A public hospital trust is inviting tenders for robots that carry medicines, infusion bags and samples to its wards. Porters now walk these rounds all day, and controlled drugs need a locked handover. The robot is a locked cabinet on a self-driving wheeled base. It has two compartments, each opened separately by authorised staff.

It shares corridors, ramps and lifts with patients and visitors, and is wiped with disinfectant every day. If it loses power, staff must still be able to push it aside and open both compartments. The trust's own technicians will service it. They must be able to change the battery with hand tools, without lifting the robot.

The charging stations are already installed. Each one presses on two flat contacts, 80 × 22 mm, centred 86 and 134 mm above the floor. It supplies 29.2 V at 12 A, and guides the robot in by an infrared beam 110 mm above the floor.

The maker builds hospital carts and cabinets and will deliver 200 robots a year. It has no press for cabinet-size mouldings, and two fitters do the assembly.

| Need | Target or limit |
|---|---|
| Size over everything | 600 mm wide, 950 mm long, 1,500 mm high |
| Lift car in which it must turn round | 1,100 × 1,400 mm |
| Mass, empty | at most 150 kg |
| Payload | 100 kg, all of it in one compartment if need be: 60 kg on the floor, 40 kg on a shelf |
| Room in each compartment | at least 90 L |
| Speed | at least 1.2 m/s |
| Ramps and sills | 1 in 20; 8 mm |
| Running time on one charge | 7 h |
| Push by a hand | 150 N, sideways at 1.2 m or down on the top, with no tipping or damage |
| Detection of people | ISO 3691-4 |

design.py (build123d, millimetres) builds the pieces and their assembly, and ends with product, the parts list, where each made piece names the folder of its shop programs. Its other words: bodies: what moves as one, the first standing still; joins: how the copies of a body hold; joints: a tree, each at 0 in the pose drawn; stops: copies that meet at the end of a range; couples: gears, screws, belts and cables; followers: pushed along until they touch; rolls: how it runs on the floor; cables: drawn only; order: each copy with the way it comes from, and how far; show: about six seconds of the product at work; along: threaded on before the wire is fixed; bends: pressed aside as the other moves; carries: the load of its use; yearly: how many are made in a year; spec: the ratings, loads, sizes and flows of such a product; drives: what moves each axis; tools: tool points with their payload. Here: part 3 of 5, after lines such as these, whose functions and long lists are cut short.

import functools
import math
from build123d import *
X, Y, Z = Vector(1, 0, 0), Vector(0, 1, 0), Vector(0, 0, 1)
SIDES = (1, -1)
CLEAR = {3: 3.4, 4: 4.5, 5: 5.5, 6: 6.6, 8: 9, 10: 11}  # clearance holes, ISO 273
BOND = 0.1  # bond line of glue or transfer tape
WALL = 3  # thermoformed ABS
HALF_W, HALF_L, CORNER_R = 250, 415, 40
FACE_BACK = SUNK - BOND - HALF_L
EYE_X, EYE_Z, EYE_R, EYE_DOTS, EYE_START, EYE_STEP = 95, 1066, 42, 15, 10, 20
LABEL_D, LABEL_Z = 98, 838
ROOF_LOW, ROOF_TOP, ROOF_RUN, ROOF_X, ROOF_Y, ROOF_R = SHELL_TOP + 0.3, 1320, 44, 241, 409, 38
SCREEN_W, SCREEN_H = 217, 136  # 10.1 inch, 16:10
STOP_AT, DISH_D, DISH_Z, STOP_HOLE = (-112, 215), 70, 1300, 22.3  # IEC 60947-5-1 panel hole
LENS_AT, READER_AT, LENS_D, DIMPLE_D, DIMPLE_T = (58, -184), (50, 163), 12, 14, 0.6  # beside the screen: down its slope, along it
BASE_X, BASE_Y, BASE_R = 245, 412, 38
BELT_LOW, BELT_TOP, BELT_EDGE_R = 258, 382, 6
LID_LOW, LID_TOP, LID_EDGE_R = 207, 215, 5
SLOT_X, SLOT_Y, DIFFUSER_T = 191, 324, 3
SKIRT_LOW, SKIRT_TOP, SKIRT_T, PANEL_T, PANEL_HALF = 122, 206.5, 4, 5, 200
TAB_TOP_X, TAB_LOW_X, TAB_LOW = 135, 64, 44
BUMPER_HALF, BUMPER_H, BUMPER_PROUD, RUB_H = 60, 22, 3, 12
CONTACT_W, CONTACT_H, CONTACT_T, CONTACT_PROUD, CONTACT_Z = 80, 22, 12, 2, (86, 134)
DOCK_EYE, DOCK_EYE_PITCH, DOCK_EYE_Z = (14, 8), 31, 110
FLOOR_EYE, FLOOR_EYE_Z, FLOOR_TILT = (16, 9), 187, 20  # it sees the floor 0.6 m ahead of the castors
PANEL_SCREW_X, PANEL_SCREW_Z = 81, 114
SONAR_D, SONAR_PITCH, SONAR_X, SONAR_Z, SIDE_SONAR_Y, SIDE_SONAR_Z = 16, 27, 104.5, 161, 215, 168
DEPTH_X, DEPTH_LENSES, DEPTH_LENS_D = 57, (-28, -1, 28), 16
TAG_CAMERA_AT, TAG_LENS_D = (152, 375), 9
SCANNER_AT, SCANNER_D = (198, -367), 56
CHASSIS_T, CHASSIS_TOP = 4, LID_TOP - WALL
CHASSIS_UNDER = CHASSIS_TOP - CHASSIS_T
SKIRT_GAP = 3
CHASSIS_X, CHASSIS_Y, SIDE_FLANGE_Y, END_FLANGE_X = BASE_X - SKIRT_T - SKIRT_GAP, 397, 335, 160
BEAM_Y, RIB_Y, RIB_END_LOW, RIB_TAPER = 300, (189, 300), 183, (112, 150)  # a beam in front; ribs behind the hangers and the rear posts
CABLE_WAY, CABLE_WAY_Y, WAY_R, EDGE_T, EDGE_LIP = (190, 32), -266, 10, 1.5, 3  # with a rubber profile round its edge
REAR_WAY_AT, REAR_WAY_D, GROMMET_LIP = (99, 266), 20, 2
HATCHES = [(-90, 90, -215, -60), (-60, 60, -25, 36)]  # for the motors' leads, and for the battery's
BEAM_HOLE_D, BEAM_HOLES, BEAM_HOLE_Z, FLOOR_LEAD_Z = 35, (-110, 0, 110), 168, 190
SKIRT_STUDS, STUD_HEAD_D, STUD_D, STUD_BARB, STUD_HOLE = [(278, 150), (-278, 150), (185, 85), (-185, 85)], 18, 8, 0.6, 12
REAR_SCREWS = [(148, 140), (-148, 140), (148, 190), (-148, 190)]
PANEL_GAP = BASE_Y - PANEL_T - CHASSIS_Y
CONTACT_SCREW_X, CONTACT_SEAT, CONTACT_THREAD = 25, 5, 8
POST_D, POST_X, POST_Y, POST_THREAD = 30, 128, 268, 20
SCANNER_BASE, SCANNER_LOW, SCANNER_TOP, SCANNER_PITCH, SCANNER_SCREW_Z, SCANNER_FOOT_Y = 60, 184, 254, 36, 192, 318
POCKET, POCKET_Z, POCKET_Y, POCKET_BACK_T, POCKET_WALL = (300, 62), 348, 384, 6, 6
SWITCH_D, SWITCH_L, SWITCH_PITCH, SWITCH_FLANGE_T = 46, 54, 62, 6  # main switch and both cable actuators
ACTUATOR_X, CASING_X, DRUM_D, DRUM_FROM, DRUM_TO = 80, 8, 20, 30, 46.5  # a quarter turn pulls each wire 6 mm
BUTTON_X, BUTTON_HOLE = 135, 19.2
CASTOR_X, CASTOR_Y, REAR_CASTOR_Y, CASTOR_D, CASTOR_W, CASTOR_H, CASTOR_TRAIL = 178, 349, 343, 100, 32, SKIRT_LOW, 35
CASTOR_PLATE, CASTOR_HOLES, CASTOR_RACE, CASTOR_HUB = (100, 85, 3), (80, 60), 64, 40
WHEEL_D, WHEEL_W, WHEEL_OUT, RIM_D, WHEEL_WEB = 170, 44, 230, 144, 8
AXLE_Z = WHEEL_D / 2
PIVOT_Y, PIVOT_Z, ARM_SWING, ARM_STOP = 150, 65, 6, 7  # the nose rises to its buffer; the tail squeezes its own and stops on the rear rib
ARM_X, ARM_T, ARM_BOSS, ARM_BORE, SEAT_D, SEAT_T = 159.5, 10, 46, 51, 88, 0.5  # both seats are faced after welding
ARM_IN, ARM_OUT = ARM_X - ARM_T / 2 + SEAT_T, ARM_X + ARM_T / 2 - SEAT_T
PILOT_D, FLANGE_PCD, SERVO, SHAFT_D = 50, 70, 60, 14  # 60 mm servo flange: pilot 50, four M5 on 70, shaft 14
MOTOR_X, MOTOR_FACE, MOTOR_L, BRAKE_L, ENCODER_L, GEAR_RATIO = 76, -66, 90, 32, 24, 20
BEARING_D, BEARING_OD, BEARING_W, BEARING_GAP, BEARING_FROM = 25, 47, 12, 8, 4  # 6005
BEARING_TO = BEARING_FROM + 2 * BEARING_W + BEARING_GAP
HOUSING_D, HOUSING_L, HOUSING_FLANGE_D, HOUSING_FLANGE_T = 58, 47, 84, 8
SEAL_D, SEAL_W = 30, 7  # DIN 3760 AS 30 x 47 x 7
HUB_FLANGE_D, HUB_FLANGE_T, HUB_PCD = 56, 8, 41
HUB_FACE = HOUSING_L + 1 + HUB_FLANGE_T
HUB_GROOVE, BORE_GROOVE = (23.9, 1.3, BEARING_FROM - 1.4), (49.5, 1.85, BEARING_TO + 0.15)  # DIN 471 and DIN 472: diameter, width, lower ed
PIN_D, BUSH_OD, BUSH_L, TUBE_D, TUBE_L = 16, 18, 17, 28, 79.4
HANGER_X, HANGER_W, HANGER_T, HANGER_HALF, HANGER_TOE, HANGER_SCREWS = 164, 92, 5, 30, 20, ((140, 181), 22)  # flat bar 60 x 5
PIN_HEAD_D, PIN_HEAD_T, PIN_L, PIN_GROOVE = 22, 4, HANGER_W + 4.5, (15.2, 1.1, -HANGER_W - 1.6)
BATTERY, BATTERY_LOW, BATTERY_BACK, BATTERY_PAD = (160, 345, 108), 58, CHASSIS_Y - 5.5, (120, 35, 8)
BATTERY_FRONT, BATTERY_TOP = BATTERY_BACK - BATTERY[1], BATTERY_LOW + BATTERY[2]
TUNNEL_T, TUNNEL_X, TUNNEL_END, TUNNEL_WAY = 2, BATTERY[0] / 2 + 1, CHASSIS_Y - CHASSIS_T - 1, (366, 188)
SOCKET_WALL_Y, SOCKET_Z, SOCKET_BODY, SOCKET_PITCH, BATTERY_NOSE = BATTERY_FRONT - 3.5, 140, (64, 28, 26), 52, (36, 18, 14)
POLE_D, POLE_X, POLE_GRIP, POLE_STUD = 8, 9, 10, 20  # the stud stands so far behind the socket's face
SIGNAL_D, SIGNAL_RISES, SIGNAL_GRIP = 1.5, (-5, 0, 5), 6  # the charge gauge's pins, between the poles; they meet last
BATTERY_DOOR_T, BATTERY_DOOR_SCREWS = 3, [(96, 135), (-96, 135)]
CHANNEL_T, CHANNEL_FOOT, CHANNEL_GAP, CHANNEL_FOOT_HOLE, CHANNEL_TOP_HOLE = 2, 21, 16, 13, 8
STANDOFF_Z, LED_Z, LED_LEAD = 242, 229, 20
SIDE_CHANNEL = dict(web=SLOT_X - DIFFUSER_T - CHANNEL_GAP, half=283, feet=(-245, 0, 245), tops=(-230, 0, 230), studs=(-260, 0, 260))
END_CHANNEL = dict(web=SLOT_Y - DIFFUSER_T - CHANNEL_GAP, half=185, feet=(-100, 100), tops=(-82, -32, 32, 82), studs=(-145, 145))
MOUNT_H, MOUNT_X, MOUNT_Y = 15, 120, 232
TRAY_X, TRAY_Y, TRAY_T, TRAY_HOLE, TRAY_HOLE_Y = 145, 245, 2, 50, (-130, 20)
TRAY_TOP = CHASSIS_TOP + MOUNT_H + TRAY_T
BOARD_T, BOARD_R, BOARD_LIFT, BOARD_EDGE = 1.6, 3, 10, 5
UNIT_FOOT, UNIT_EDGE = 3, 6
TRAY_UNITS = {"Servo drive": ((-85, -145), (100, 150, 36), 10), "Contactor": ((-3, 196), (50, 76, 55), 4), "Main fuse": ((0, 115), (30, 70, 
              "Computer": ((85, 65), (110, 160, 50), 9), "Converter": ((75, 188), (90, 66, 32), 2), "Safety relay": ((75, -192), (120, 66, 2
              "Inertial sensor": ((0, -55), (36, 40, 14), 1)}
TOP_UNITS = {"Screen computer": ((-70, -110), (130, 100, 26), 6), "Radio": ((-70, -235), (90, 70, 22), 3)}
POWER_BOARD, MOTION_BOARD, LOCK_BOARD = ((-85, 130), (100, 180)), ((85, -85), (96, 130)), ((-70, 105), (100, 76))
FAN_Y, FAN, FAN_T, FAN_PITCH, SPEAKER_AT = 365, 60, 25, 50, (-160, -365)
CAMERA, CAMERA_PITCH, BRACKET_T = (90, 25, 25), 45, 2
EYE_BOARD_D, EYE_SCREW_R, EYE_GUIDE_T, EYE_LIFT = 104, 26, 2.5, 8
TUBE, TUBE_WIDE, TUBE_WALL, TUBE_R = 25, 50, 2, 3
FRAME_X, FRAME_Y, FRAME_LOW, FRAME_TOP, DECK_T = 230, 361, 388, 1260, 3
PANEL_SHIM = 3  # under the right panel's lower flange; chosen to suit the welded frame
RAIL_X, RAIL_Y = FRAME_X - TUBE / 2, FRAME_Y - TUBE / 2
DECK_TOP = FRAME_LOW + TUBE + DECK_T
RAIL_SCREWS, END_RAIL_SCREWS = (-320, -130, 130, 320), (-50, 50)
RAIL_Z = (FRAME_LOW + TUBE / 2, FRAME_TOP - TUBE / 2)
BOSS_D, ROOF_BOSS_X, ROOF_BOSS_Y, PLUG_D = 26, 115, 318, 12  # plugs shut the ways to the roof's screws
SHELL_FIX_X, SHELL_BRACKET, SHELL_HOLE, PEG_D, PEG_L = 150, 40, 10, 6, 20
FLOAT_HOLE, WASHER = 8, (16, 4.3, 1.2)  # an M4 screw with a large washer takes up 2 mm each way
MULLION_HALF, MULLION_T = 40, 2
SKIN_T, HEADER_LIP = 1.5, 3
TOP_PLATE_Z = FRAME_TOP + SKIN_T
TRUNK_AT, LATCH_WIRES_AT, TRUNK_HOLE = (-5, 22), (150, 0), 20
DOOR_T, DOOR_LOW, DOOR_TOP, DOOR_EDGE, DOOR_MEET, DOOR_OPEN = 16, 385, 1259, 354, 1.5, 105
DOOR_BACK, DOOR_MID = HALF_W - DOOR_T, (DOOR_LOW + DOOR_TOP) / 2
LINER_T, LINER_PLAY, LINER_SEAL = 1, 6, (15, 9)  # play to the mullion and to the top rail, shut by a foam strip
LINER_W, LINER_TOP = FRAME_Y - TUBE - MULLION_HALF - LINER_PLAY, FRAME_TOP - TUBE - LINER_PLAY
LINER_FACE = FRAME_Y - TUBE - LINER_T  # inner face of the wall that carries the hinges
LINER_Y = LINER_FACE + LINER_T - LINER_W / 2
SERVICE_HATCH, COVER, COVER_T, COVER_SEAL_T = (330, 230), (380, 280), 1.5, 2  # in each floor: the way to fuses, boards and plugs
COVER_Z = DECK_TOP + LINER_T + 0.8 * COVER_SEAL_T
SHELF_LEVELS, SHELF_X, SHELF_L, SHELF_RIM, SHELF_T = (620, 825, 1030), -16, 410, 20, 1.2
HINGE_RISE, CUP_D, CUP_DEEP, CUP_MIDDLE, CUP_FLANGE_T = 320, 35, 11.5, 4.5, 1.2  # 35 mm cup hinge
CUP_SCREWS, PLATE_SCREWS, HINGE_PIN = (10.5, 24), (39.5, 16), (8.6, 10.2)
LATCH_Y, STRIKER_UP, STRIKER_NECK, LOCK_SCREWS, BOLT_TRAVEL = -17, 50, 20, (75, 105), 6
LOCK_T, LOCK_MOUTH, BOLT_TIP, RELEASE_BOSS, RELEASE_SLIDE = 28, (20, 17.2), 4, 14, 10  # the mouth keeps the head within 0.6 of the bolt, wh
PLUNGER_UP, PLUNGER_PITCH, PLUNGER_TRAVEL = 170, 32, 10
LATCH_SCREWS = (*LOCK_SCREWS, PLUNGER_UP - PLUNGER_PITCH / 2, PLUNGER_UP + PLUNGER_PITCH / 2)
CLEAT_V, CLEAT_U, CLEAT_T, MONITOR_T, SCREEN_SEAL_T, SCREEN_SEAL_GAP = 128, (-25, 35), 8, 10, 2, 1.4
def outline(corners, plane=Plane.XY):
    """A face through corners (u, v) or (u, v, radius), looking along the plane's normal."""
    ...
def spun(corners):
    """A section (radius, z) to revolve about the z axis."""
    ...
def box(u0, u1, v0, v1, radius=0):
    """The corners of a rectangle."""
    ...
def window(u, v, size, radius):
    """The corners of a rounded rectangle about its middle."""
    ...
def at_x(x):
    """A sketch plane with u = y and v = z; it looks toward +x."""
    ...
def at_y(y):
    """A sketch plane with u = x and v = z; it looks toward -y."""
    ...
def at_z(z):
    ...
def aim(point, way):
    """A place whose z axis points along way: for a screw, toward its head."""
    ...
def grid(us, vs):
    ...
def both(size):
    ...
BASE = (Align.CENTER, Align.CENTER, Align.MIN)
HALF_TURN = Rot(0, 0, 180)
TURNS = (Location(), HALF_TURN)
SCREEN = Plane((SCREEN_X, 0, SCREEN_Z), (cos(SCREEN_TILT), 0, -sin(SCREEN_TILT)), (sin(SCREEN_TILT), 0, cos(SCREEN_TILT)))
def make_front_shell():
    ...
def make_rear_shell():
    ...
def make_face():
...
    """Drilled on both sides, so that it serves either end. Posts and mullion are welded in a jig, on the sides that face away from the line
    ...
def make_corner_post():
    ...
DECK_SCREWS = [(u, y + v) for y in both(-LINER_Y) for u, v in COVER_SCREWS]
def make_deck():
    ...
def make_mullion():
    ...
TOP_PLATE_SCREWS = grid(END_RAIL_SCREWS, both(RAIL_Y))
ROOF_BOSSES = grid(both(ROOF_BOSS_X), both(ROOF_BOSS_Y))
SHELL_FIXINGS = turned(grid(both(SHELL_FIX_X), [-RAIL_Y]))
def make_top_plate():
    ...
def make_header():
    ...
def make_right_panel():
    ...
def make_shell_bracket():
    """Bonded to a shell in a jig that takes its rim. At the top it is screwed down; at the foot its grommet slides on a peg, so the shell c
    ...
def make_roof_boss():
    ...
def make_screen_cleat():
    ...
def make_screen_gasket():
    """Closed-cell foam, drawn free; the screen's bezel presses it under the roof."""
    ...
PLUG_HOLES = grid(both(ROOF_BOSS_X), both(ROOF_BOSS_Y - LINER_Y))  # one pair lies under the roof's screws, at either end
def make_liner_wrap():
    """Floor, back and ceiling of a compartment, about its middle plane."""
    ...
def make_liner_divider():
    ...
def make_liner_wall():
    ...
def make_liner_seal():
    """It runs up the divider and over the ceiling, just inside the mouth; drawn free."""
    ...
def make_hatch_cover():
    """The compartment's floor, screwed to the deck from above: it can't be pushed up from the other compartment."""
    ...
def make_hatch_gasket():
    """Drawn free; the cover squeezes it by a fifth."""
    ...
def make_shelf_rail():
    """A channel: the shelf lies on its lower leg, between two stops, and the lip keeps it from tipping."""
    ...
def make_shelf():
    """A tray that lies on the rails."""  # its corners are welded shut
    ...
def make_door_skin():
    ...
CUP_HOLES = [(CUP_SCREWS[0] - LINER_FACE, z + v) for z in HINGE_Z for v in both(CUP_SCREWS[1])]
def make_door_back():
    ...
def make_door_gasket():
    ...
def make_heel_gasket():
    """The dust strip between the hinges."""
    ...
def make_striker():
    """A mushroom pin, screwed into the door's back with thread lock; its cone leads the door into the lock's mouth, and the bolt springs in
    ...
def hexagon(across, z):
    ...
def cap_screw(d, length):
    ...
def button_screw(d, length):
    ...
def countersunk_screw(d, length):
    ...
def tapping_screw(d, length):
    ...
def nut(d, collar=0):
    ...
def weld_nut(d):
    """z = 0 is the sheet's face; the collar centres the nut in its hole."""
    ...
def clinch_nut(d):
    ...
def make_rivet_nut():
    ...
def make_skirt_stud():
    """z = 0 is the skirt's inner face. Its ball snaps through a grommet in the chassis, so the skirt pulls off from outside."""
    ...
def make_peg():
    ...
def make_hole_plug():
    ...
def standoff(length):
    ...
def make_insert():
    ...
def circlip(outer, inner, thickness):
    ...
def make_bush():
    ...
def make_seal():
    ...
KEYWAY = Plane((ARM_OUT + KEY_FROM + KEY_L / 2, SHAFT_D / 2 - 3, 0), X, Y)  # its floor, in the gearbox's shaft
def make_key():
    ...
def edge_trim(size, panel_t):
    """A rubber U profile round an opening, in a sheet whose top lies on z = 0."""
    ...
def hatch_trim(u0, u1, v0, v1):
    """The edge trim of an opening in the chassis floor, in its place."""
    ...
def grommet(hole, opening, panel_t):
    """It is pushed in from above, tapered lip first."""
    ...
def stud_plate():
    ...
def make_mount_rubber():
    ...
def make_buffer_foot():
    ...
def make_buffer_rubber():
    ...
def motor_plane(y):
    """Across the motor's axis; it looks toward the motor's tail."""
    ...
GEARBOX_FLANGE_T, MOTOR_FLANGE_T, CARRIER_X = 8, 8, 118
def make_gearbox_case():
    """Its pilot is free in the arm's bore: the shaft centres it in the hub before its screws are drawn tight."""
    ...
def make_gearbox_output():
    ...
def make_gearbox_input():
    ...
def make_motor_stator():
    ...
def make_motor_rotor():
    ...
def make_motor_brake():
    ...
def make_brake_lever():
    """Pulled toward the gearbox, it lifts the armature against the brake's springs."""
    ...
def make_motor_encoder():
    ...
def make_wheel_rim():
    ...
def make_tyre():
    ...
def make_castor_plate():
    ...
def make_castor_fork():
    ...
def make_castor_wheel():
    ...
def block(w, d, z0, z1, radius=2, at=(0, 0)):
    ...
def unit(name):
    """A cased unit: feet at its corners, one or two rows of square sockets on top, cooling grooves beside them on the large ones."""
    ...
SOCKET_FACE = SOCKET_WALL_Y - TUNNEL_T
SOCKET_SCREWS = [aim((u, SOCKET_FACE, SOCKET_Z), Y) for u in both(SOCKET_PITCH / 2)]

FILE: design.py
def make_battery():
    """Its nose plugs into the socket; a grip is sunk in its rear face."""
    with BuildPart() as battery:
        extrude(outline(box(*both(BATTERY[0] / 2), BATTERY_LOW, BATTERY_TOP, 6), at_y(BATTERY_BACK)), BATTERY[1])
        fillet(battery.edges().filter_by(Plane.XZ), 4)
        extrude(outline(window(0, SOCKET_Z, [size - 0.6 for size in BATTERY_NOSE[:2]], 4), at_y(BATTERY_FRONT)), BATTERY_FRONT - SOCKET_FACE + BATTERY_NOSE[2])
        with Locations(*[aim((u, SOCKET_FACE - BATTERY_NOSE[2], SOCKET_Z), Y) for u in both(POLE_X)]):
            Hole(POLE_D / 2, POLE_GRIP + 1)
        with Locations(*[aim((0, SOCKET_FACE - BATTERY_NOSE[2], SOCKET_Z + v), Y) for v in SIGNAL_RISES]):
            Hole(SIGNAL_D / 2, SIGNAL_GRIP + 1)
        extrude(outline(window(0, BATTERY_TOP - 18, (90, 20), 8), at_y(BATTERY_BACK)), 22, mode=Mode.SUBTRACT)
    return battery.part


def make_socket_pole():
    """A pin, and the stud that takes its lead."""
    with BuildPart() as pole:
        with Locations(aim((0, SOCKET_FACE - SOCKET_BODY[2] + 1, SOCKET_Z), Y)):
            Cylinder(POLE_D / 2, SOCKET_BODY[2] - BATTERY_NOSE[2] + POLE_GRIP - 1, align=BASE)
        chamfer(pole.edges().sort_by(Axis.Y)[-1], 1)
        with Locations((0, SOCKET_FACE - POLE_STUD, SOCKET_Z)):
            Cylinder(3, SOCKET_BODY[1] / 2 + 6, align=BASE)
    return pole.part


def make_socket_pin():
    """A signal pin; its lead is crimped on at the socket's back."""
    with BuildPart() as pin:
        with Locations(aim((0, SOCKET_FACE - SOCKET_BODY[2], SOCKET_Z), Y)):
            Cylinder(SIGNAL_D / 2, SOCKET_BODY[2] - BATTERY_NOSE[2] + SIGNAL_GRIP, align=BASE)
        chamfer(pin.edges().sort_by(Axis.Y)[-1], 0.4)
    return pin.part


def make_battery_socket():
    with BuildPart() as socket_body:
        extrude(outline(window(0, SOCKET_Z, SOCKET_BODY, 3), at_y(SOCKET_FACE)), SOCKET_BODY[2])
        extrude(outline(window(0, SOCKET_Z, BATTERY_NOSE, 4), at_y(SOCKET_FACE)), BATTERY_NOSE[2], mode=Mode.SUBTRACT)
        with Locations(*grid(both(POLE_X), [0])):
            add(make_socket_pole(), mode=Mode.SUBTRACT)
        with Locations(*[(0, 0, v) for v in SIGNAL_RISES]):
            add(make_socket_pin(), mode=Mode.SUBTRACT)
        with Locations(*SOCKET_SCREWS):
            Hole(4 / 2, 8)
    return socket_body.part


def make_switch_case():
    with BuildPart() as case:
        add(block(SWITCH_PITCH + 14, SWITCH_D + 10, -SWITCH_FLANGE_T, 0, 8))
        Cylinder(SWITCH_D / 2, SWITCH_L, align=BASE)
        with Locations(*grid(both(SWITCH_PITCH / 2), [0])):
            Hole(CLEAR[4] / 2)
        with Locations((0, 0, -SWITCH_FLANGE_T)):
            Hole(5.1, 16)
        revolve(spun(box(0, 7.2, 3.6, 8)), mode=Mode.SUBTRACT)  # for the collar that keeps the stem in
    return case.part


def make_switch_knob():
    top = -SWITCH_FLANGE_T - 0.2
    with BuildPart() as knob:
        revolve(spun([(0, top + 14), (7, top + 14), (7, top + 10), (5, top + 10), (5, top), (21, top), (20, top - 6), (0, top - 6)]))
        add(block(10, 38, top - 18, top - 5, 4))
    return knob.part


def make_actuator_case():
    """A drum inside pulls two cables; their casings stop in its back."""
    with BuildPart() as case:
        add(make_switch_case())
        Hole(5.1, DRUM_FROM)
        with Locations((0, 0, DRUM_FROM - 0.2)):
            Cylinder(DRUM_D / 2 + 0.2, DRUM_TO - DRUM_FROM + 0.4, align=BASE, mode=Mode.SUBTRACT)
        with Locations(*[(u, 0, SWITCH_L) for u in both(CASING_X)]):
            Hole(2.1, SWITCH_L - DRUM_TO)
    return case.part


def actuator_drum():
    with BuildPart() as drum:
        revolve(spun([(0, -SWITCH_FLANGE_T - 1), (5, -SWITCH_FLANGE_T - 1), (5, DRUM_FROM), (DRUM_D / 2, DRUM_FROM), (DRUM_D / 2, DRUM_TO), (0, DRUM_TO)]))
    return drum.part


def make_brake_knob():
    with BuildPart() as knob:
        add(make_switch_knob())
        add(actuator_drum())
    return knob.part


def make_release_plug():
    face = -SWITCH_FLANGE_T - 0.2
    with BuildPart() as plug:
        revolve(spun([(0, face), (11.5, face), (11.5, face - 14), (10.5, face - 15), (0, face - 15)]))
        add(actuator_drum())
        with Locations((0, 0, face - 15)):
            Box(2.3, 7.8, 28, mode=Mode.SUBTRACT)  # keyway
    return plug.part


def make_scanner():
    with BuildPart() as scanner:
        add(block(SCANNER_BASE, SCANNER_BASE, SCANNER_LOW, CHASSIS_TOP - 1, 5))
        revolve(spun([(0, CHASSIS_UNDER), (SCANNER_D / 2, CHASSIS_UNDER), (SCANNER_D / 2, LID_TOP + 6), (SCANNER_D / 2 - 3, SCANNER_TOP - 10),
                      (SCANNER_D / 2, SCANNER_TOP - 9), (SCANNER_D / 2, SCANNER_TOP, 3), (0, SCANNER_TOP)]))
        with Locations(*[aim((u, SCANNER_BASE / 2, SCANNER_SCREW_Z), Y) for u in both(SCANNER_PITCH / 2)]):
            Hole(4 / 2, 8)
    return scanner.part


SENSOR_T = 8  # housings that are taped behind a panel; z = 0 is their front


def make_sonar():
    with BuildPart() as sonar:
        add(block(48, 22, -SENSOR_T, 0))
        with Locations(*grid(both(SONAR_PITCH / 2), [0])):
            Cylinder(SONAR_D / 2, SKIRT_T + BOND, align=BASE)
            with Locations((0, 0, SKIRT_T + BOND)):
                Hole(SONAR_D / 2 - 1.5, 0.6)
    return sonar.part


def make_dock_receiver():
    with BuildPart() as receiver:
        add(block(82, 13, -SENSOR_T, 0, 4))
        for k in (-1, 0, 1):
            add(block(DOCK_EYE[0] - 0.6, DOCK_EYE[1] - 0.6, 0, PANEL_T, 2.5, (k * DOCK_EYE_PITCH, 0)))
    return receiver.part


def make_floor_sensor():
    with BuildPart() as sensor:
        add(block(*FLOOR_SENSOR[:2], -FLOOR_SENSOR[2], 0))
        add(block(FLOOR_EYE[0] - 0.6, FLOOR_EYE[1] - 0.6, 0, HOOD_T, 3))
    return sensor.part


def make_bumper():
    back, front = -CHASSIS_Y - BOND, -BASE_Y - BUMPER_PROUD
    with BuildPart() as bumper:
        extrude(outline([(back, TAB_LOW), (front, TAB_LOW, 6), (front, TAB_LOW + BUMPER_H, 4), (back, TAB_LOW + BUMPER_H)], at_x(0)), BUMPER_HALF, both=True)
    return bumper.part

def make_depth_camera():
    with BuildPart() as camera:
        add(block(*CAMERA[:2], -CAMERA[2], 0, 8))
        with Locations(*grid(DEPTH_LENSES, [0])):
            Cylinder(DEPTH_LENS_D / 2 - 0.8, 2, align=BASE)
        with Locations(*[(u, 0, -CAMERA[2]) for u in both(CAMERA_PITCH / 2)]):
            Hole(3 / 2, 5)
    return camera.part


def small_camera(w, h, lens):
    with BuildPart() as camera:
        add(block(w, h, -12, 0))
        Cylinder(lens / 2, WALL, align=BASE)
    return camera.part


def make_fan_frame():
    with BuildPart() as frame:
        with BuildSketch(Plane.XY, at_z(FAN_T - 4)):
            RectangleRounded(FAN, FAN, 4)
        extrude(amount=4)
        Cylinder(FAN / 2 - 0.2, FAN_T, align=BASE)
        Hole(FAN / 2 - 1.5)
        Cylinder(15.5, 3, align=BASE)
        with PolarLocations(22, 3, 90):
            Box(14, 3.8, 3, align=BASE)
        with GridLocations(FAN_PITCH, FAN_PITCH, 2, 2):
            Hole(4.3 / 2)
    return frame.part


def make_fan_rotor():
    with BuildPart() as rotor:
        revolve(spun([(0, 3.4), (15.5, 3.4), (15.5, FAN_T - 0.5, 1.2), (0, FAN_T - 0.5)]))
        with Locations((0, 0, 14)), PolarLocations(19, 7):
            Box(14, 20, 1, rotation=(50, 0, 0))
    return rotor.part


def lamp_strip(web, half):
    with BuildPart() as strip:
        extrude(outline(box(10 - half, half - 10, LED_Z - 5, LED_Z + 5), at_x(web)), 2)
    return strip.part


MONITOR_SCREWS = grid(CLEAT_U, both(CLEAT_V))
MONITOR_EAR, MONITOR_BEZEL = -WALL - BOND - CLEAT_T, -WALL - SCREEN_SEAL_GAP


def make_monitor():
    with BuildPart() as monitor:
        add(block(SCREEN_H + 24, SCREEN_W + 19, MONITOR_BEZEL - MONITOR_T, MONITOR_BEZEL, 4))
        add(block(SCREEN_H - 3.4, SCREEN_W - 1, MONITOR_BEZEL, -0.3, 3.5, (0.7, 0)))  # the gap round the glass is pointed with silicone
        add(block(CLEAT_U[1] - CLEAT_U[0] + 16, 2 * CLEAT_V + 14, MONITOR_EAR - 2, MONITOR_EAR, 3, (sum(CLEAT_U) / 2, 0)))
        with Locations(*MONITOR_SCREWS):
            Hole(CLEAR[4] / 2)
    return monitor.part


def make_stop_body():
    with BuildPart() as body:
        revolve(spun([(0, -13), (11, -13), (11, 0), (14.75, 0), (14.75, 11, 1.2), (9.2, 11), (9.2, 5), (0, 5)]))
    return body.part


def make_stop_head():
    with BuildPart() as head:
        revolve(spun([(0, 10.2), (9, 10.2), (9, 20), (20, 20, 1.5), (20, 39, 9.5), (0, 39)]))
    return head.part


def make_stop_nut():
    with BuildPart() as part:
        with Locations((0, 0, -5)):
            Cylinder(14.5, 6)
            with PolarLocations(14.5, 12):
                Cylinder(1.45, 6, mode=Mode.SUBTRACT)
        Hole(11)
    return part.part


def make_stop_contacts():
    with BuildPart() as contacts:
        add(block(29.5, 29.5, -19, -13))
        for u in both(5):
            add(block(9.7, 38, -47, -19, 0, (u, 0)))
    return contacts.part


def make_button_body():
    with BuildPart() as body:
        revolve(spun([(0, -30), (8.5, -30), (8.5, -16), (9.5, -16), (9.5, 0), (11, 0), (11, 1.2), (10.2, 2), (7.35, 2), (7.35, -3), (0, -3)]))
        with Locations(*[(u, 0, -33.5) for u in (-4.75, 0, 4.75)]):
            Box(0.5, 2.8, 7)
    return body.part


def make_button_cap():
    with BuildPart() as cap:
        revolve(spun([(0, -0.5), (7.25, -0.5), (7.25, 2.3, 0.25), (0, 2.3)]))
    return cap.part


def make_panel_nut():
    """M19 x 1, behind a panel 2 thick."""
    with BuildPart() as part:
        extrude(hexagon(22, -2), -3)
        Hole(9.5)
    return part.part


# ---------------------------------------------------------------- Bought door fittings

def make_hinge_arm():
    """The plate lies on z = 0; x runs from the door's back into the cabinet."""
    reach, (pin_x, pin_z) = PLATE_SCREWS[0], (-HINGE_PIN[0], -HINGE_PIN[1])
    neck = pin_z + 11
    with BuildPart() as arm:
        with BuildSketch():
            with Locations((reach, 0)):
                SlotOverall(2 * PLATE_SCREWS[1] + 14, 14, rotation=90)
                Rectangle(38, 16)
        extrude(amount=2)
        with Locations(*grid([reach], both(PLATE_SCREWS[1]))):
            Hole(CLEAR[4] / 2)
        add(block(46, 13, 2, 12, 1.5, (reach - 3, 0)))
        with Locations((reach - 17, 0, 12), (reach + 8, 0, 12)):  # screws for side and depth
            Cylinder(3.2, 1.6)
        with BuildSketch(Plane.XZ):
            Polygon((pin_x - 2.1, neck), (3, neck), (reach - 25, 5), (reach - 25, 12), (5, neck + 5), (pin_x - 2.1, neck + 5), align=None)
            with Locations((pin_x - 1.35, pin_z + 6)):
                Rectangle(1.5, 12)
            with Locations((pin_x, pin_z)):
                Circle(1.5)
                Circle(1.03, mode=Mode.SUBTRACT)
        extrude(amount=3.8, both=True)
    return arm.part


def make_hinge_cup():
    with BuildPart() as cup:
        with BuildSketch(Plane.YZ):
            with Locations((0, CUP_MIDDLE)):
                Circle(CUP_D / 2 + 1.2)
            with Locations((0, CUP_SCREWS[0])):
                SlotOverall(62, 13)
            with Locations(*grid(both(CUP_SCREWS[1]), [CUP_SCREWS[0]])):
                Circle(CLEAR[4] / 2, mode=Mode.SUBTRACT)
        extrude(amount=CUP_FLANGE_T)
        with Locations(aim((0, 0, CUP_MIDDLE), -X)):
            Cylinder(CUP_D / 2, CUP_DEEP, align=BASE)
            Hole(CUP_D / 2 - 0.6, CUP_DEEP - 0.5)
        with Locations(aim((-HINGE_PIN[0], 0, -HINGE_PIN[1]), Y)):
            Cylinder(1, 14.8)
    return cup.part


LATCH = Plane((DOOR_BACK, LATCH_Y, DOOR_MID), Y, -X)  # z runs from the front door's back into the mullion, y down
LATCH_SEAT = DOOR_BACK - FRAME_X + MULLION_T  # the mullion's inner face


def make_lock_case():
    tip, back = -STRIKER_UP - BOLT_TIP, LATCH_SEAT + LOCK_T
    with BuildPart() as case:
        add(block(26, 89, LATCH_SEAT, back, 2, (0, -STRIKER_UP - 29.5)))
        add(block(*LOCK_MOUTH, LATCH_SEAT, back - 3, LOCK_MOUTH[1] / 2, (0, -STRIKER_UP)), mode=Mode.SUBTRACT)
        with Locations(*[(0, -v, LATCH_SEAT) for v in LOCK_SCREWS]):
            Hole(4 / 2, 7)
        add(block(12.4, 20 + BOLT_TRAVEL, STRIKER_NECK - 5.6, STRIKER_NECK - 0.2, 0, (0, tip - 10 - BOLT_TRAVEL / 2)), mode=Mode.SUBTRACT)
        add(block(16.4, 4 + BOLT_TRAVEL, STRIKER_NECK - 5.6, STRIKER_NECK - 0.2, 0, (0, tip - 18 - BOLT_TRAVEL / 2)), mode=Mode.SUBTRACT)
        with Locations((0, -LOCK_SCREWS[0], back)):  # the release cable's casing stops in this boss
            Cylinder(6, RELEASE_BOSS, align=BASE)
            Hole(3.6, RELEASE_SLIDE / 2 + BOLT_TRAVEL / 2)
        with Locations((0, -LOCK_SCREWS[0], back + RELEASE_BOSS)):
            Hole(2.1, RELEASE_BOSS)
    return case.part


def make_lock_release():
    """The key's cable pulls it; a rocker inside the lock then draws the bolt."""
    with BuildPart() as slide:
        with Locations((0, -LOCK_SCREWS[0], LATCH_SEAT + LOCK_T - BOLT_TRAVEL / 2)):
            Cylinder(3.5, RELEASE_SLIDE)
    return slide.part


def make_lock_bolt():
    tip, near, far = -STRIKER_UP - BOLT_TIP, STRIKER_NECK - 5.4, STRIKER_NECK - 0.4
    with BuildPart() as bolt:
        extrude(outline([(tip, far), (tip - 20, far), (tip - 20, near), (tip - 3.5, near), (tip, far - 1)], at_x(0)), 6, both=True)  # bevelled, to shut by a push
        add(block(16, 4, near, far, 0, (0, tip - 18)))
    return bolt.part


def make_plunger_case():
    with BuildPart() as case:
        add(block(20, PLUNGER_PITCH + 12, LATCH_SEAT, LATCH_SEAT + 30, 2, (0, -PLUNGER_UP)))
        with Locations((0, -PLUNGER_UP, LATCH_SEAT)):
            Hole(4.1, 4)
            with Locations(*grid([0], both(PLUNGER_PITCH / 2))):
                Hole(4 / 2, 7)
        with Locations((0, -PLUNGER_UP, LATCH_SEAT + 4)):
            Cylinder(5.6, PLUNGER_TRAVEL + 4, align=BASE, mode=Mode.SUBTRACT)
    return case.part


def make_plunger_rod():
    collar = LATCH_SEAT + 4 + PLUNGER_TRAVEL
    with BuildPart() as rod:
        revolve(Pos(0, -PLUNGER_UP) * spun([(0, 0), (4, 0, 2), (4, collar), (5.5, collar), (5.5, collar + 4), (0, collar + 4)]), Axis((0, -PLUNGER_UP, 0), Z))
    return rod.part


# ---------------------------------------------------------------- Places

def upright(points, z, way=Z):
    return [aim((*p, z), way) for p in points]


def behind_panel(u, v, y=PANEL_T + BOND - BASE_Y):
    """A place in front that looks forward."""
    return at_y(y).location * Pos(u, v)


def across_frame(y, z):
    return Plane((0, y, z), Y, X).location


DRIVES = [Pos(0, 0, AXLE_Z), Pos(0, 0, AXLE_Z) * Rot(0, 180, 0)]  # left, right
AXLES = [drive * at_x(ARM_OUT).location for drive in DRIVES]
PIVOTS = [drive * Pos(HANGER_X, PIVOT_Y, s * (PIVOT_Z - AXLE_Z)) * Plane.YZ.location for drive, s in zip(DRIVES, SIDES)]
BEARINGS = [axle * Pos(0, 0, v) for axle in AXLES for v in (BEARING_FROM, BEARING_TO - BEARING_W)]
CASTORS = grid(both(CASTOR_X), [-CASTOR_Y]) + grid(both(CASTOR_X), [REAR_CASTOR_Y])
CASTOR_SCREWS = [(x + u, y + v) for x, y in CASTORS for u, v in CASTOR_BOLTS]
MAIN_SWITCH, RELEASE, BRAKE_RELEASE = [at_y(POCKET_Y).location * Pos(u, POCKET_Z) for u in CONTROLS_X]
POWER_BUTTON, RESET_BUTTON = [aim((u, POCKET_Y, POCKET_Z), Y) for u in both(BUTTON_X)]
FLOOR_SENSORS = [turn * FLOOR_LOOK.offset(-HOOD_T - BOND).location for turn in TURNS]
STUDS = [turn * aim((CHASSIS_X + SKIRT_GAP, *p), -X) for turn in TURNS for p in SKIRT_STUDS]
SIDE_SONAR_X = BASE_X - SKIRT_T - BOND
SONARS = [turn * behind_panel(u, SONAR_Z) for turn in TURNS for u in both(SONAR_X)]
SONARS += [turn * at_x(SIDE_SONAR_X).location * Pos(v, SIDE_SONAR_Z) for turn in TURNS for v in both(SIDE_SONAR_Y)]
END_TURNS = (Rot(0, 0, -90), Rot(0, 0, 90))
LAMP_STUDS = [turn * aim((channel["web"], v, STANDOFF_Z), X) for channel, turns in ((SIDE_CHANNEL, TURNS), (END_CHANNEL, END_TURNS)) for turn in turns for v in channel["studs"]]
TRAY_SCREWS, TOP_SCREWS = spread(TRAY_UNITS.values(), unit_holes), spread(TOP_UNITS.values(), unit_holes)
BOARD_POSTS = upright(spread([POWER_BOARD, MOTION_BOARD], board_holes), TRAY_TOP - TRAY_T) + upright(spread([LOCK_BOARD], board_holes), FRAME_TOP)
BOARD_Z, LOCK_BOARD_Z = TRAY_TOP - TRAY_T + BOARD_LIFT, FRAME_TOP + BOARD_LIFT
BELT_FLOOR = BELT_LOW + WALL
CAMERAS = (UP_CAMERA, LEVEL_CAMERA)
TAG_CAMERA = behind_panel(*TAG_CAMERA_AT, belt_inside(TAG_CAMERA_AT[1]) + BOND)
SHELL_TOPS, SHELL_FEET = [[turn * Pos(u, -RAIL_Y, z) for turn in TURNS for u in both(SHELL_FIX_X)] for z in (TOP_PLATE_Z + BRACKET_T, DECK_TOP + PEG_L / 2)]
EYES = [behind_panel(u, EYE_Z, FACE_BACK + BOND) for u in both(EYE_X)]
EYE_BOARD_BACK = -EYE_GUIDE_T - EYE_LIFT - BOARD_T
UNDER_SCREEN = SCREEN.location * Pos(0, 0, -WALL - BOND)
STOP = Pos(*STOP_AT, DISH_Z)
ANTENNAS = [(0, v) for v in both(ROOF_BOSS_Y - 28)]
DOORS = [Location(), Pos(0, 0, DOOR_MID) * Rot(180, 0, 0) * Pos(0, 0, -DOOR_MID)]  # front, rear
DOOR_FACE = Plane((HALF_W, -(DOOR_EDGE + DOOR_MEET) / 2, DOOR_MID), -Y, -X).location
HINGES = [door * Plane((DOOR_BACK, -LINER_FACE, z), -X, Y).location for door in DOORS for z in HINGE_Z]
LATCHES = [door * LATCH.location for door in DOORS]
LINERS = both(-LINER_Y)
LINER_IN = LINER_W / 2 - LINER_T
TIES = [aim((-RAIL_X, -s * LINER_FACE, z), s * Y) for s in SIDES for z in TIE_Z]
FRAME_NUTS = {"Long rail-2": upright(grid([-RAIL_X], RAIL_SCREWS), FRAME_LOW, -Z)}  # by the tube that holds them
for k, s in enumerate(SIDES, 1):
    FRAME_NUTS[f"Long rail-{k + 2}"] = upright(grid([s * RAIL_X], RAIL_SCREWS), FRAME_TOP)
    FRAME_NUTS[f"Cross rail-{k + 2}"] = upright(grid(END_RAIL_SCREWS + both(SHELL_FIX_X), [s * RAIL_Y]), FRAME_TOP)
    FRAME_NUTS[f"Corner post-{k}"] = [aim((-RAIL_X, s * (TUBE - FRAME_Y), z), s * Y) for z in TIE_Z]
    FRAME_NUTS[f"Hinge post-{k}"] = [aim((WALL_SCREW_X, s * (TUBE - FRAME_Y), z), s * Y) for z in WALL_SCREW_Z]

if __name__ == "__main__":
    @functools.cache
    def one(make, *sizes):
        return make(*sizes)

    assembly = Compound(children=[
        make_chassis(),  # Chassis-1
        make_castor_beam(),  # Castor beam-1
        *[Pos(0, y) * one(make_chassis_rib) for y in RIB_Y],  # Chassis rib
        *[at * weld_nut(6) for at in upright(HANGER_HOLES, CHASSIS_TOP)],  # Hanger nut
        *[aim((u, -BEAM_Y, BEAM_HOLE_Z), Y) * one(grommet, BEAM_HOLE_D, BEAM_HOLE_D - 2 * EDGE_T, CHASSIS_T) for u in BEAM_HOLES],  # Beam grommet
        Pos(0, CABLE_WAY_Y, CHASSIS_TOP) * edge_trim(CABLE_WAY, CHASSIS_T),  # Chassis trim-1
        hatch_trim(*HATCHES[0]),  # Motor trim-1
        hatch_trim(*HATCHES[1]),  # Battery trim-1
        *[Pos(*p, CHASSIS_TOP) * one(grommet, REAR_WAY_D, 15, CHASSIS_T) for p in REAR_WAYS],  # Chassis grommet
        *[turn * aim((0, -CHASSIS_Y, FLOOR_LEAD_Z), -Y) * one(grommet, STUD_HOLE, STUD_D, CHASSIS_T) for turn in TURNS],  # Lead grommet
        *[at * weld_nut(8) for at in upright(BEAM_BOLTS, CASTOR_H + CHASSIS_T)],  # Weld nut
        *[Pos(*p, CASTOR_H) * one(make_castor_plate) for p in CASTORS],  # Castor plate
        *[Pos(*p, CASTOR_H) * one(make_castor_fork) for p in CASTORS],  # Castor fork
        *[Pos(*p, CASTOR_H) * one(make_castor_wheel) for p in CASTORS],  # Castor wheel
        *[at * cap_screw(8, 16) for at in upright(CASTOR_SCREWS, CASTOR_H - CASTOR_PLATE[2], -Z)],  # Castor screw, thread lock
        *[Pos(x, PIVOT_Y, PIVOT_Z) * turn * one(make_hanger) for x, turn in zip(both(HANGER_X), TURNS)],  # Hanger
        *[at * cap_screw(6, 16) for at in upright(HANGER_HOLES, CHASSIS_UNDER - HANGER_T, -Z)],  # Hanger screw, thread lock
        *[at * Pos(0, 0, HANGER_W / 2) * one(make_pivot_pin) for at in PIVOTS],  # Pivot pin
        *[at * Pos(0, 0, HANGER_W / 2 + PIN_GROOVE[2] + 0.05) * one(circlip, 20, PIN_GROOVE[0], 1) for at in PIVOTS],  # Pin circlip
        *[at * Pos(0, 0, -TUBE_L / 2) * one(make_pivot_tube) for at in PIVOTS],  # Pivot tube
        *[at * Rot(a, 0, 0) * Pos(0, 0, TUBE_L / 2) * one(make_bush) for at in PIVOTS for a in (180, 0)],  # Bush
        *[at_x(x - ARM_T / 2).location * Pos(0, AXLE_Z) * one(make_swing_arm) for x in both(ARM_X)],  # Swing arm
        *[Pos(*p, CASTOR_H) * one(make_castor_pad) for p in CASTORS[2:]],  # Castor pad
        *[at * one(make_buffer_foot) for at in upright(BUFFERS, CHASSIS_UNDER, -Z)],  # Buffer foot
        *[at * one(make_buffer_rubber) for at in upright(BUFFERS, CHASSIS_UNDER, -Z)],  # Buffer rubber
        *[at * one(make_gearbox_case) for at in DRIVES],  # Gearbox case
        *[at * one(make_gearbox_output) for at in DRIVES],  # Gearbox output
        *[at * one(make_gearbox_input) for at in DRIVES],  # Gearbox input
        *[at * KEYWAY.location * one(make_key) for at in DRIVES],  # Key
        *[at * one(make_motor_stator) for at in DRIVES],  # Motor stator
        *[at * one(make_motor_rotor) for at in DRIVES],  # Motor rotor
        *[at * one(make_motor_brake) for at in DRIVES],  # Motor brake
        *[at * one(make_brake_lever) for at in DRIVES],  # Brake lever
        *[at * one(make_motor_encoder) for at in DRIVES],  # Motor encoder
        *[at * motor_plane(MOTOR_FACE).location * Pos(*p, MOTOR_FLANGE_T) * cap_screw(5, 16) for at in DRIVES for p in on_circle(FLANGE_PCD)],  # Motor screw, thread lock
        *[at * one(make_bearing_housing) for at in AXLES],  # Bearing housing
        *[at * Pos(*p, HOUSING_FLANGE_T) * cap_screw(5, 25) for at in AXLES for p in on_circle(FLANGE_PCD)],  # Housing screw, thread lock
        *[at * one(ring, 32, BEARING_D, BEARING_W) for at in BEARINGS],  # Bearing inner ring
        *[at * one(ring, BEARING_OD, 32.4, BEARING_W) for at in BEARINGS],  # Bearing outer ring
        *[at * Pos(0, 0, BEARING_FROM + BEARING_W) * one(make_inner_spacer) for at in AXLES],  # Inner spacer
        *[at * Pos(0, 0, BEARING_FROM + BEARING_W) * one(make_outer_spacer) for at in AXLES],  # Outer spacer
        *[at * Pos(0, 0, BORE_GROOVE[2] + 0.05) * one(circlip, BORE_GROOVE[0], 41, 1.75) for at in AXLES],  # Bore circlip
        *[at * Pos(0, 0, HUB_GROOVE[2] + 0.05) * one(circlip, 30, HUB_GROOVE[0], 1.2) for at in AXLES],  # Hub circlip
        *[at * Pos(0, 0, HOUSING_L - SEAL_W - 1) * one(make_seal) for at in AXLES],  # Shaft seal
        *[at * one(make_hub) for at in AXLES],  # Hub
        *[at * one(make_wheel_rim) for at in AXLES],  # Wheel rim
        *[at * one(make_tyre) for at in AXLES],  # Tyre
        *[at * Pos(*p, HUB_FACE + WHEEL_WEB) * cap_screw(6, 16) for at in AXLES for p in on_circle(HUB_PCD)],  # Wheel screw, thread lock
        make_battery_cradle(),  # Battery cradle-1
        aim((TUNNEL_X + TUNNEL_T, *TUNNEL_WAY), X) * grommet(STUD_HOLE, STUD_D, TUNNEL_T),  # Cradle grommet-1
        make_battery_socket(),  # Battery socket-1
        *[Pos(u, 0) * one(make_socket_pole) for u in both(POLE_X)],  # Socket pole
        *[Pos(0, 0, v) * one(make_socket_pin) for v in SIGNAL_RISES],  # Socket pin
        *[at * Pos(0, 0, TUNNEL_T) * button_screw(4, 8) for at in SOCKET_SCREWS],  # Socket screw, thread lock
        make_battery(),  # Battery-1
        make_battery_door(),  # Battery door-1
        at_y(CHASSIS_Y).location * Pos(0, BATTERY_LOW + BATTERY[2] / 2) * block(*BATTERY_PAD[:2], 0, BATTERY_PAD[2]),  # Battery pad-1
        *[aim((u, CHASSIS_Y + BATTERY_DOOR_T, z), Y) * cap_screw(4, 8) for u, z in BATTERY_DOOR_SCREWS],  # Battery screw
        *[turn * one(make_scanner_bracket) for turn in TURNS],  # Scanner bracket
        *[turn * Pos(*SCANNER_AT) * one(make_scanner) for turn in TURNS],  # Laser scanner
        *[turn * aim((p[0], SCANNER_AT[1] + SCANNER_BASE / 2 + CHASSIS_T, SCANNER_SCREW_Z), Y) * cap_screw(4, 10) for turn in TURNS for p in SCANNER_HOLES[:2]],  # Scanner screw, thread lock
        *[at * countersunk_screw(4, 8) for at in upright(SCANNER_HOLES, CHASSIS_TOP - 0.12)],  # Bracket screw, thread lock
        make_insulator(),  # Insulator-1
        *[behind_panel(0, z, CONTACT_T - CONTACT_PROUD - BASE_Y) * one(make_contact) for z in CONTACT_Z],  # Charging contact
        *[aim((u, -CHASSIS_Y, z), Y) * cap_screw(4, 12) for u, z in grid(both(CONTACT_SCREW_X), CONTACT_Z)],  # Contact screw
        make_front_panel(),  # Front panel-1
        HALF_TURN * make_rear_panel(),  # Rear panel-1
        *[aim((u, CHASSIS_Y, z), Y) * one(ring, 10, 4.3, PANEL_GAP) for u, z in REAR_SCREWS],  # Panel spacer
        *[behind_panel(u, PANEL_SCREW_Z, 2 - BASE_Y) * button_screw(4, 20) for u in both(PANEL_SCREW_X)],  # Front screw
        *[aim((u, BASE_Y - 2, z), Y) * button_screw(4, 20) for u, z in REAR_SCREWS],  # Rear screw
        behind_panel(0, DOCK_EYE_Z) * make_dock_receiver(),  # Docking receiver-1
        *[turn * one(make_sensor_hood) for turn in TURNS],  # Sensor hood
        *[at * one(make_floor_sensor) for at in FLOOR_SENSORS],  # Floor sensor
        make_bumper(),  # Bumper-1
        *[at * one(make_sonar) for at in SONARS],  # Sonar
        *[turn * one(make_side_skirt) for turn in TURNS],  # Side skirt
        *[at * one(make_skirt_stud) for at in STUDS],  # Skirt stud
        *[at * aim((0, 0, SKIRT_GAP), -Z) * one(grommet, STUD_HOLE, STUD_D, CHASSIS_T) for at in STUDS],  # Skirt grommet
        *[turn * one(make_side_strip) for turn in TURNS],  # Side strip
        *[turn * one(make_rub_strip) for turn in TURNS],  # Rub strip
        make_base_lid(),  # Base lid-1
        *[turn * one(make_side_channel) for turn in TURNS],  # Side channel
        *[turn * one(make_end_channel) for turn in END_TURNS],  # End channel
        *[at * clinch_nut(4) for at in upright(BELT_HOLES, BELT_LOW - CHANNEL_T, -Z)],  # Belt nut
        *[at * cap_screw(4, 10) for at in upright(FOOT_HOLES, LID_TOP + CHANNEL_T)],  # Channel screw
        *[turn * one(lamp_strip, SIDE_CHANNEL["web"], SIDE_CHANNEL["half"]) for turn in TURNS],  # Side lamp
        *[turn * one(lamp_strip, END_CHANNEL["web"], END_CHANNEL["half"]) for turn in END_TURNS],  # End lamp
        *[at * Pos(0, 0, -CHANNEL_T) * standoff(CHANNEL_GAP + CHANNEL_T) for at in LAMP_STUDS],  # Diffuser standoff
        *[turn * one(make_side_diffuser) for turn in TURNS],  # Side diffuser
        *[turn * one(make_end_diffuser) for turn in END_TURNS],  # End diffuser
        *[at * Pos(0, 0, CHANNEL_GAP + DIFFUSER_T) * button_screw(3, 8) for at in LAMP_STUDS],  # Diffuser screw
        *[at * one(stud_plate) for at in upright(MOUNTS, CHASSIS_TOP)],  # Mount foot
        *[at * one(make_mount_rubber) for at in upright(MOUNTS, CHASSIS_TOP)],  # Mount rubber
        *[at * one(stud_plate) for at in upright(MOUNTS, CHASSIS_TOP + MOUNT_H, -Z)],  # Mount head
        make_electronics_tray(),  # Electronics tray-1
        *[Pos(0, y, TRAY_TOP) * one(grommet, TRAY_HOLE, 43, TRAY_T) for y in TRAY_HOLE_Y],  # Tray grommet
        *[at * nut(4, 1.8) for at in upright(MOUNTS, TRAY_TOP)],  # Tray nut
        Pos(*TRAY_UNITS["Servo drive"][0], TRAY_TOP) * unit("Servo drive"),  # Servo drive-1
        Pos(*TRAY_UNITS["Contactor"][0], TRAY_TOP) * unit("Contactor"),  # Contactor-1
        Pos(*TRAY_UNITS["Main fuse"][0], TRAY_TOP) * unit("Main fuse"),  # Main fuse-1
        Pos(*TRAY_UNITS["Computer"][0], TRAY_TOP) * unit("Computer"),  # Computer-1
        Pos(*TRAY_UNITS["Converter"][0], TRAY_TOP) * unit("Converter"),  # Converter-1
        Pos(*TRAY_UNITS["Safety relay"][0], TRAY_TOP) * unit("Safety relay"),  # Safety relay-1
        Pos(*TRAY_UNITS["Inertial sensor"][0], TRAY_TOP) * unit("Inertial sensor"),  # Inertial sensor-1
        *[at * clinch_nut(4) for at in upright(TRAY_SCREWS, TRAY_TOP - TRAY_T, -Z) + upright(TOP_SCREWS, FRAME_TOP, -Z)],  # Unit nut
        *[at * button_screw(4, 8) for at in upright(TRAY_SCREWS, TRAY_TOP + UNIT_FOOT) + upright(TOP_SCREWS, TOP_PLATE_Z + UNIT_FOOT)],  # Unit screw, thread lock
        *[at * standoff(BOARD_LIFT) for at in BOARD_POSTS],  # Board standoff
        Pos(*POWER_BOARD[0], BOARD_Z) * make_power_board(),  # Power board-1
        Pos(*MOTION_BOARD[0], BOARD_Z) * make_motion_board(),  # Motion board-1
        Pos(*LOCK_BOARD[0], LOCK_BOARD_Z) * make_lock_board(),  # Lock board-1
        *[at * Pos(0, 0, BOARD_LIFT + BOARD_T) * cap_screw(3, 6) for at in BOARD_POSTS],  # Board screw
        make_belt(),  # Belt-1
        *[Pos(*p, BELT_FLOOR + BRACKET_T * (p[1] < -BEAM_Y)) * cap_screw(4, 10) for p in BELT_HOLES],  # Belt screw
        make_control_pocket(),  # Control pocket-1
        *[aim((u, POCKET_Y, POCKET_Z), Y) * make_insert() for u in CONTROL_SCREWS_X],  # Pocket insert
        MAIN_SWITCH * make_switch_case(),  # Main switch case-1
        MAIN_SWITCH * make_switch_knob(),  # Main switch knob-1
        RELEASE * one(make_actuator_case),  # Release case-1
        RELEASE * make_release_plug(),  # Release plug-1
        BRAKE_RELEASE * one(make_actuator_case),  # Brake release case-1
        BRAKE_RELEASE * make_brake_knob(),  # Brake release knob-1
        *[aim((u, POCKET_Y + SWITCH_FLANGE_T, POCKET_Z), Y) * cap_screw(4, 12) for u in CONTROL_SCREWS_X],  # Control screw
        POWER_BUTTON * make_button_body(),  # Power button body-1
        POWER_BUTTON * make_button_cap(),  # Power button cap-1
        POWER_BUTTON * Pos(0, 0, 2 - POCKET_BACK_T) * make_panel_nut(),  # Power button nut-1

        RESET_BUTTON * make_button_body(),  # Reset button body-1
        RESET_BUTTON * make_button_cap(),  # Reset button cap-1
        RESET_BUTTON * Pos(0, 0, 2 - POCKET_BACK_T) * make_panel_nut(),  # Reset button nut-1
        make_camera_bezel(),  # Camera bezel-1
        make_up_camera_bracket(),  # Up camera bracket-1
        make_level_camera_bracket(),  # Level camera bracket-1
        *[at * one(make_depth_camera) for at in CAMERAS],  # Depth camera
        *[at * aim((u, 0, -CAMERA[2] - BRACKET_T), -Z) * cap_screw(3, 6) for at in CAMERAS for u in both(CAMERA_PITCH / 2)],  # Camera screw
        TAG_CAMERA * small_camera(20, 13, 8),  # Marker camera-1
        Pos(*SPEAKER_AT, BELT_FLOOR) * block(60, 42, BOND, 22, 6),  # Speaker-1
        Pos(0, FAN_Y, BELT_FLOOR) * make_fan_frame(),  # Fan frame-1
        Pos(0, FAN_Y, BELT_FLOOR) * make_fan_rotor(),  # Fan rotor-1
        *[at * button_screw(4, 16) for at in upright(FAN_HOLES, BELT_LOW, -Z)],  # Fan screw
        *[Pos(*p, BELT_FLOOR + 4) * nut(4, 1.8) for p in FAN_HOLES],  # Fan nut
        *[Pos(*p, CHASSIS_TOP) * one(make_post) for p in POSTS],  # Post
        *[at * cap_screw(8, 20) for at in upright(POSTS, FRAME_LOW + TUBE_WALL) + upright(POSTS, CHASSIS_UNDER, -Z)],  # Post screw, thread lock
        *[Plane((x, 0, z), s * X, Y).location * one(make_long_rail) for z, s in zip(RAIL_Z, SIDES) for x in both(RAIL_X)],  # Long rail
        *[turn * across_frame(RAIL_Y, z) * one(make_cross_rail) for z in RAIL_Z for turn in TURNS],  # Cross rail
        *[across_frame(y, RAIL_Z[0]) * one(make_bearer) for y in both(POST_Y)],  # Bearer
        make_deck(),  # Deck-1
        *[Pos(*p, DECK_TOP) * one(make_peg) for p in SHELL_FIXINGS],  # Shell peg
        *[Pos(FRAME_X - TUBE_WIDE / 2, y, UPRIGHT_MID) * one(make_hinge_post) for y in both(-RAIL_Y)],  # Hinge post
        *[Pos(-RAIL_X, y, UPRIGHT_MID) * turn * one(make_corner_post) for y, turn in zip(both(-RAIL_Y), TURNS)],  # Corner post
        make_mullion(),  # Mullion-1
        *[at * one(make_rivet_nut) for places in FRAME_NUTS.values() for at in places],  # Rivet nut
        make_top_plate(),  # Top plate-1
        *[at * button_screw(4, 10) for at in upright(TOP_PLATE_SCREWS, TOP_PLATE_Z)],  # Top plate screw
        *[Pos(*p, DECK_TOP) * one(grommet, TRUNK_HOLE, 15, DECK_T) for p in (TRUNK_AT, LATCH_WIRES_AT)],  # Deck grommet
        *[Pos(*p, TOP_PLATE_Z) * one(grommet, TRUNK_HOLE, 15, SKIN_T) for p in (TRUNK_AT, LATCH_WIRES_AT)],  # Top grommet
        Pos(*TOP_UNITS["Screen computer"][0], TOP_PLATE_Z) * unit("Screen computer"),  # Screen computer-1
        Pos(*TOP_UNITS["Radio"][0], TOP_PLATE_Z) * unit("Radio"),  # Radio-1
        at_x(-HALF_W).location * Pos(0, (FRAME_LOW - PANEL_SHIM + FRAME_TOP) / 2) * make_right_panel(),  # Right panel-1
        *[at * one(ring, 10, 4.3, PANEL_SHIM) for at in upright(grid([-RAIL_X], RAIL_SCREWS), FRAME_LOW, -Z)],  # Panel shim
        *[at * button_screw(4, 12) for at in upright(grid([-RAIL_X], RAIL_SCREWS), FRAME_LOW - PANEL_SHIM - SKIN_T, -Z)],  # Right panel screw
        *[turn * one(make_header) for turn in TURNS],  # Header
        *[at * button_screw(4, 12) for at in upright(grid(both(RAIL_X), RAIL_SCREWS), TOP_PLATE_Z + HEADER_LIP)],  # Header screw
        make_front_shell(),  # Front shell-1
        HALF_TURN * make_rear_shell(),  # Rear shell-1
        *[at * one(make_shell_bracket) for at in SHELL_TOPS + SHELL_FEET],  # Shell bracket
        *[at * one(grommet, SHELL_HOLE, PEG_D, BRACKET_T) for at in SHELL_FEET],  # Shell grommet
        *[at * one(ring, *WASHER) for at in SHELL_TOPS],  # Shell washer
        *[at * Pos(0, 0, WASHER[2]) * button_screw(4, 12) for at in SHELL_TOPS],  # Shell screw
        make_face(),  # Face-1
        *[at * one(make_eye_guide) for at in EYES],  # Eye guide
        *[at * Pos(0, 0, EYE_BOARD_BACK) * one(make_eye_board) for at in EYES],  # Eye board
        *[at * aim((*p, EYE_BOARD_BACK), -Z) * tapping_screw(2.9, 9.5) for at in EYES for p in EYE_SCREWS],  # Eye screw
        make_left_accent(),  # Left accent-1
        make_right_accent(),  # Right accent-1
        make_band(),  # Band-1
        make_roof(),  # Roof-1
        make_roof_rim(),  # Roof rim-1
        *[Pos(*p, TOP_PLATE_Z) * one(make_roof_boss) for p in ROOF_BOSSES],  # Roof boss
        *[at * make_insert() for at in upright(ROOF_BOSSES, TOP_PLATE_Z, -Z)],  # Roof insert
        *[at * one(ring, *WASHER) for at in upright(ROOF_BOSSES, FRAME_TOP, -Z)],  # Roof washer
        *[at * cap_screw(4, 8) for at in upright(ROOF_BOSSES, FRAME_TOP - WASHER[2], -Z)],  # Roof screw
        *[SCREEN.location * Pos(0, v, MONITOR_EAR) * one(make_screen_cleat) for v in both(CLEAT_V)],  # Screen cleat
        *[SCREEN.location * aim((*p, MONITOR_EAR), -Z) * make_insert() for p in MONITOR_SCREWS],  # Cleat insert
        SCREEN.location * Pos(0, 0, -WALL) * make_screen_gasket(),  # Screen gasket-1
        SCREEN.location * make_monitor(),  # Touch screen-1
        *[SCREEN.location * aim((*p, MONITOR_EAR - 2), -Z) * button_screw(4, 8) for p in MONITOR_SCREWS],  # Screen screw
        UNDER_SCREEN * Pos(*LENS_AT) * small_camera(24, 22, 11),  # Handover camera-1
        UNDER_SCREEN * Pos(*READER_AT) * block(60, 44, -SENSOR_T, 0),  # Card reader-1
        *[Pos(*p, ROOF_TOP - WALL - BOND) * one(block, 100, 20, -1.5, 0) for p in ANTENNAS],  # Antenna
        STOP * make_stop_body(),  # Stop button body-1
        STOP * make_stop_head(),  # Stop button head-1
        STOP * Pos(0, 0, 2 - WALL) * make_stop_nut(),  # Stop button nut-1
        STOP * make_stop_contacts(),  # Stop button contacts-1
        *[Pos(0, y) * one(make_liner_wrap) for y in LINERS],  # Liner wrap
        *[Pos(0, y) * one(make_liner_wall) for y in both(-LINER_FACE - LINER_T / 2)],  # Liner wall
        *[Pos(0, y) * one(make_liner_divider) for y in both(LINER_IN + LINER_T / 2 - LINER_Y)],  # Liner divider
        *[aim((u, y + v, LINER_TOP - LINER_T), -Z) * one(make_hole_plug) for y in LINERS for u, v in PLUG_HOLES],  # Ceiling plug
        *[Pos(FRAME_X - TUBE / 2, y) * turn * one(make_liner_seal) for y, turn in zip(LINERS, TURNS)],  # Liner seal
        *[Pos(0, y, DECK_TOP + LINER_T) * one(make_hatch_gasket) for y in LINERS],  # Hatch gasket
        *[Pos(0, y, COVER_Z) * one(make_hatch_cover) for y in LINERS],  # Hatch cover
        *[at * button_screw(4, 8) for at in upright(DECK_SCREWS, COVER_Z + COVER_T)],  # Cover screw
        *[Pos(SHELF_X, y, z) * turn * Pos(0, -LINER_IN) * one(make_shelf_rail) for y in LINERS for turn in TURNS[::-1] for z in SHELF_LEVELS],  # Shelf rail
        *[at * one(ring, *WASHER) for at in TIES],  # Liner washer
        *[at * Pos(0, 0, WASHER[2]) * button_screw(4, 12) for at in TIES],  # Liner screw
        *[Pos(SHELF_X, y, SHELF_LEVELS[1]) * one(make_shelf) for y in LINERS],  # Shelf
        *[door * DOOR_FACE * one(make_door_skin) for door in DOORS],  # Door skin
        *[door * one(make_door_back) for door in DOORS],  # Door back
        *[door * one(make_door_gasket) for door in DOORS],  # Door gasket
        *[door * one(make_heel_gasket) for door in DOORS],  # Heel gasket
        *[aim((HALF_W, y, LABEL_Z), X) * one(make_door_disc) for y in both(DOOR_FACE.position.Y)],  # Door disc
        *[at * one(make_hinge_arm) for at in HINGES],  # Hinge arm
        *[at * one(make_hinge_cup) for at in HINGES],  # Hinge cup
        *[at * Pos(PLATE_SCREWS[0], v, 2) * button_screw(4, 12) for at in HINGES for v in both(PLATE_SCREWS[1])],  # Hinge screw, thread lock
        *[door * aim((DOOR_BACK + SKIN_T, *p), X) * clinch_nut(4) for door in DOORS for p in CUP_HOLES],  # Cup nut
        *[door * aim((DOOR_BACK - CUP_FLANGE_T, *p), -X) * button_screw(4, 6) for door in DOORS for p in CUP_HOLES],  # Cup screw, thread lock
        *[at * aim((0, -STRIKER_UP, -SKIN_T), -Z) * clinch_nut(6) for at in LATCHES],  # Striker nut
        *[at * Pos(0, -STRIKER_UP) * one(make_striker) for at in LATCHES],  # Striker
        *[at * one(make_lock_case) for at in LATCHES],  # Lock case
        *[at * one(make_lock_bolt) for at in LATCHES],  # Lock bolt
        *[at * one(make_lock_release) for at in LATCHES],  # Lock release
        *[at * one(make_plunger_case) for at in LATCHES],  # Plunger case
        *[at * one(make_plunger_rod) for at in LATCHES],  # Plunger rod
        *[at * aim((0, -v, LATCH_SEAT - MULLION_T), -Z) * button_screw(4, 8) for at in LATCHES for v in LATCH_SCREWS],  # Latch screw, thread lock
    ])


# ---------------------------------------------------------------- The product

LOCKED = [f"{kind} screw" for kind in ("Castor", "Hanger", "Motor", "Housing", "Wheel", "Socket", "Scanner", "Bracket", "Unit", "Post", "Hinge", "Cup", "Latch")]


def in_full(name):
    return f"{name}, thread lock" if name in LOCKED else name
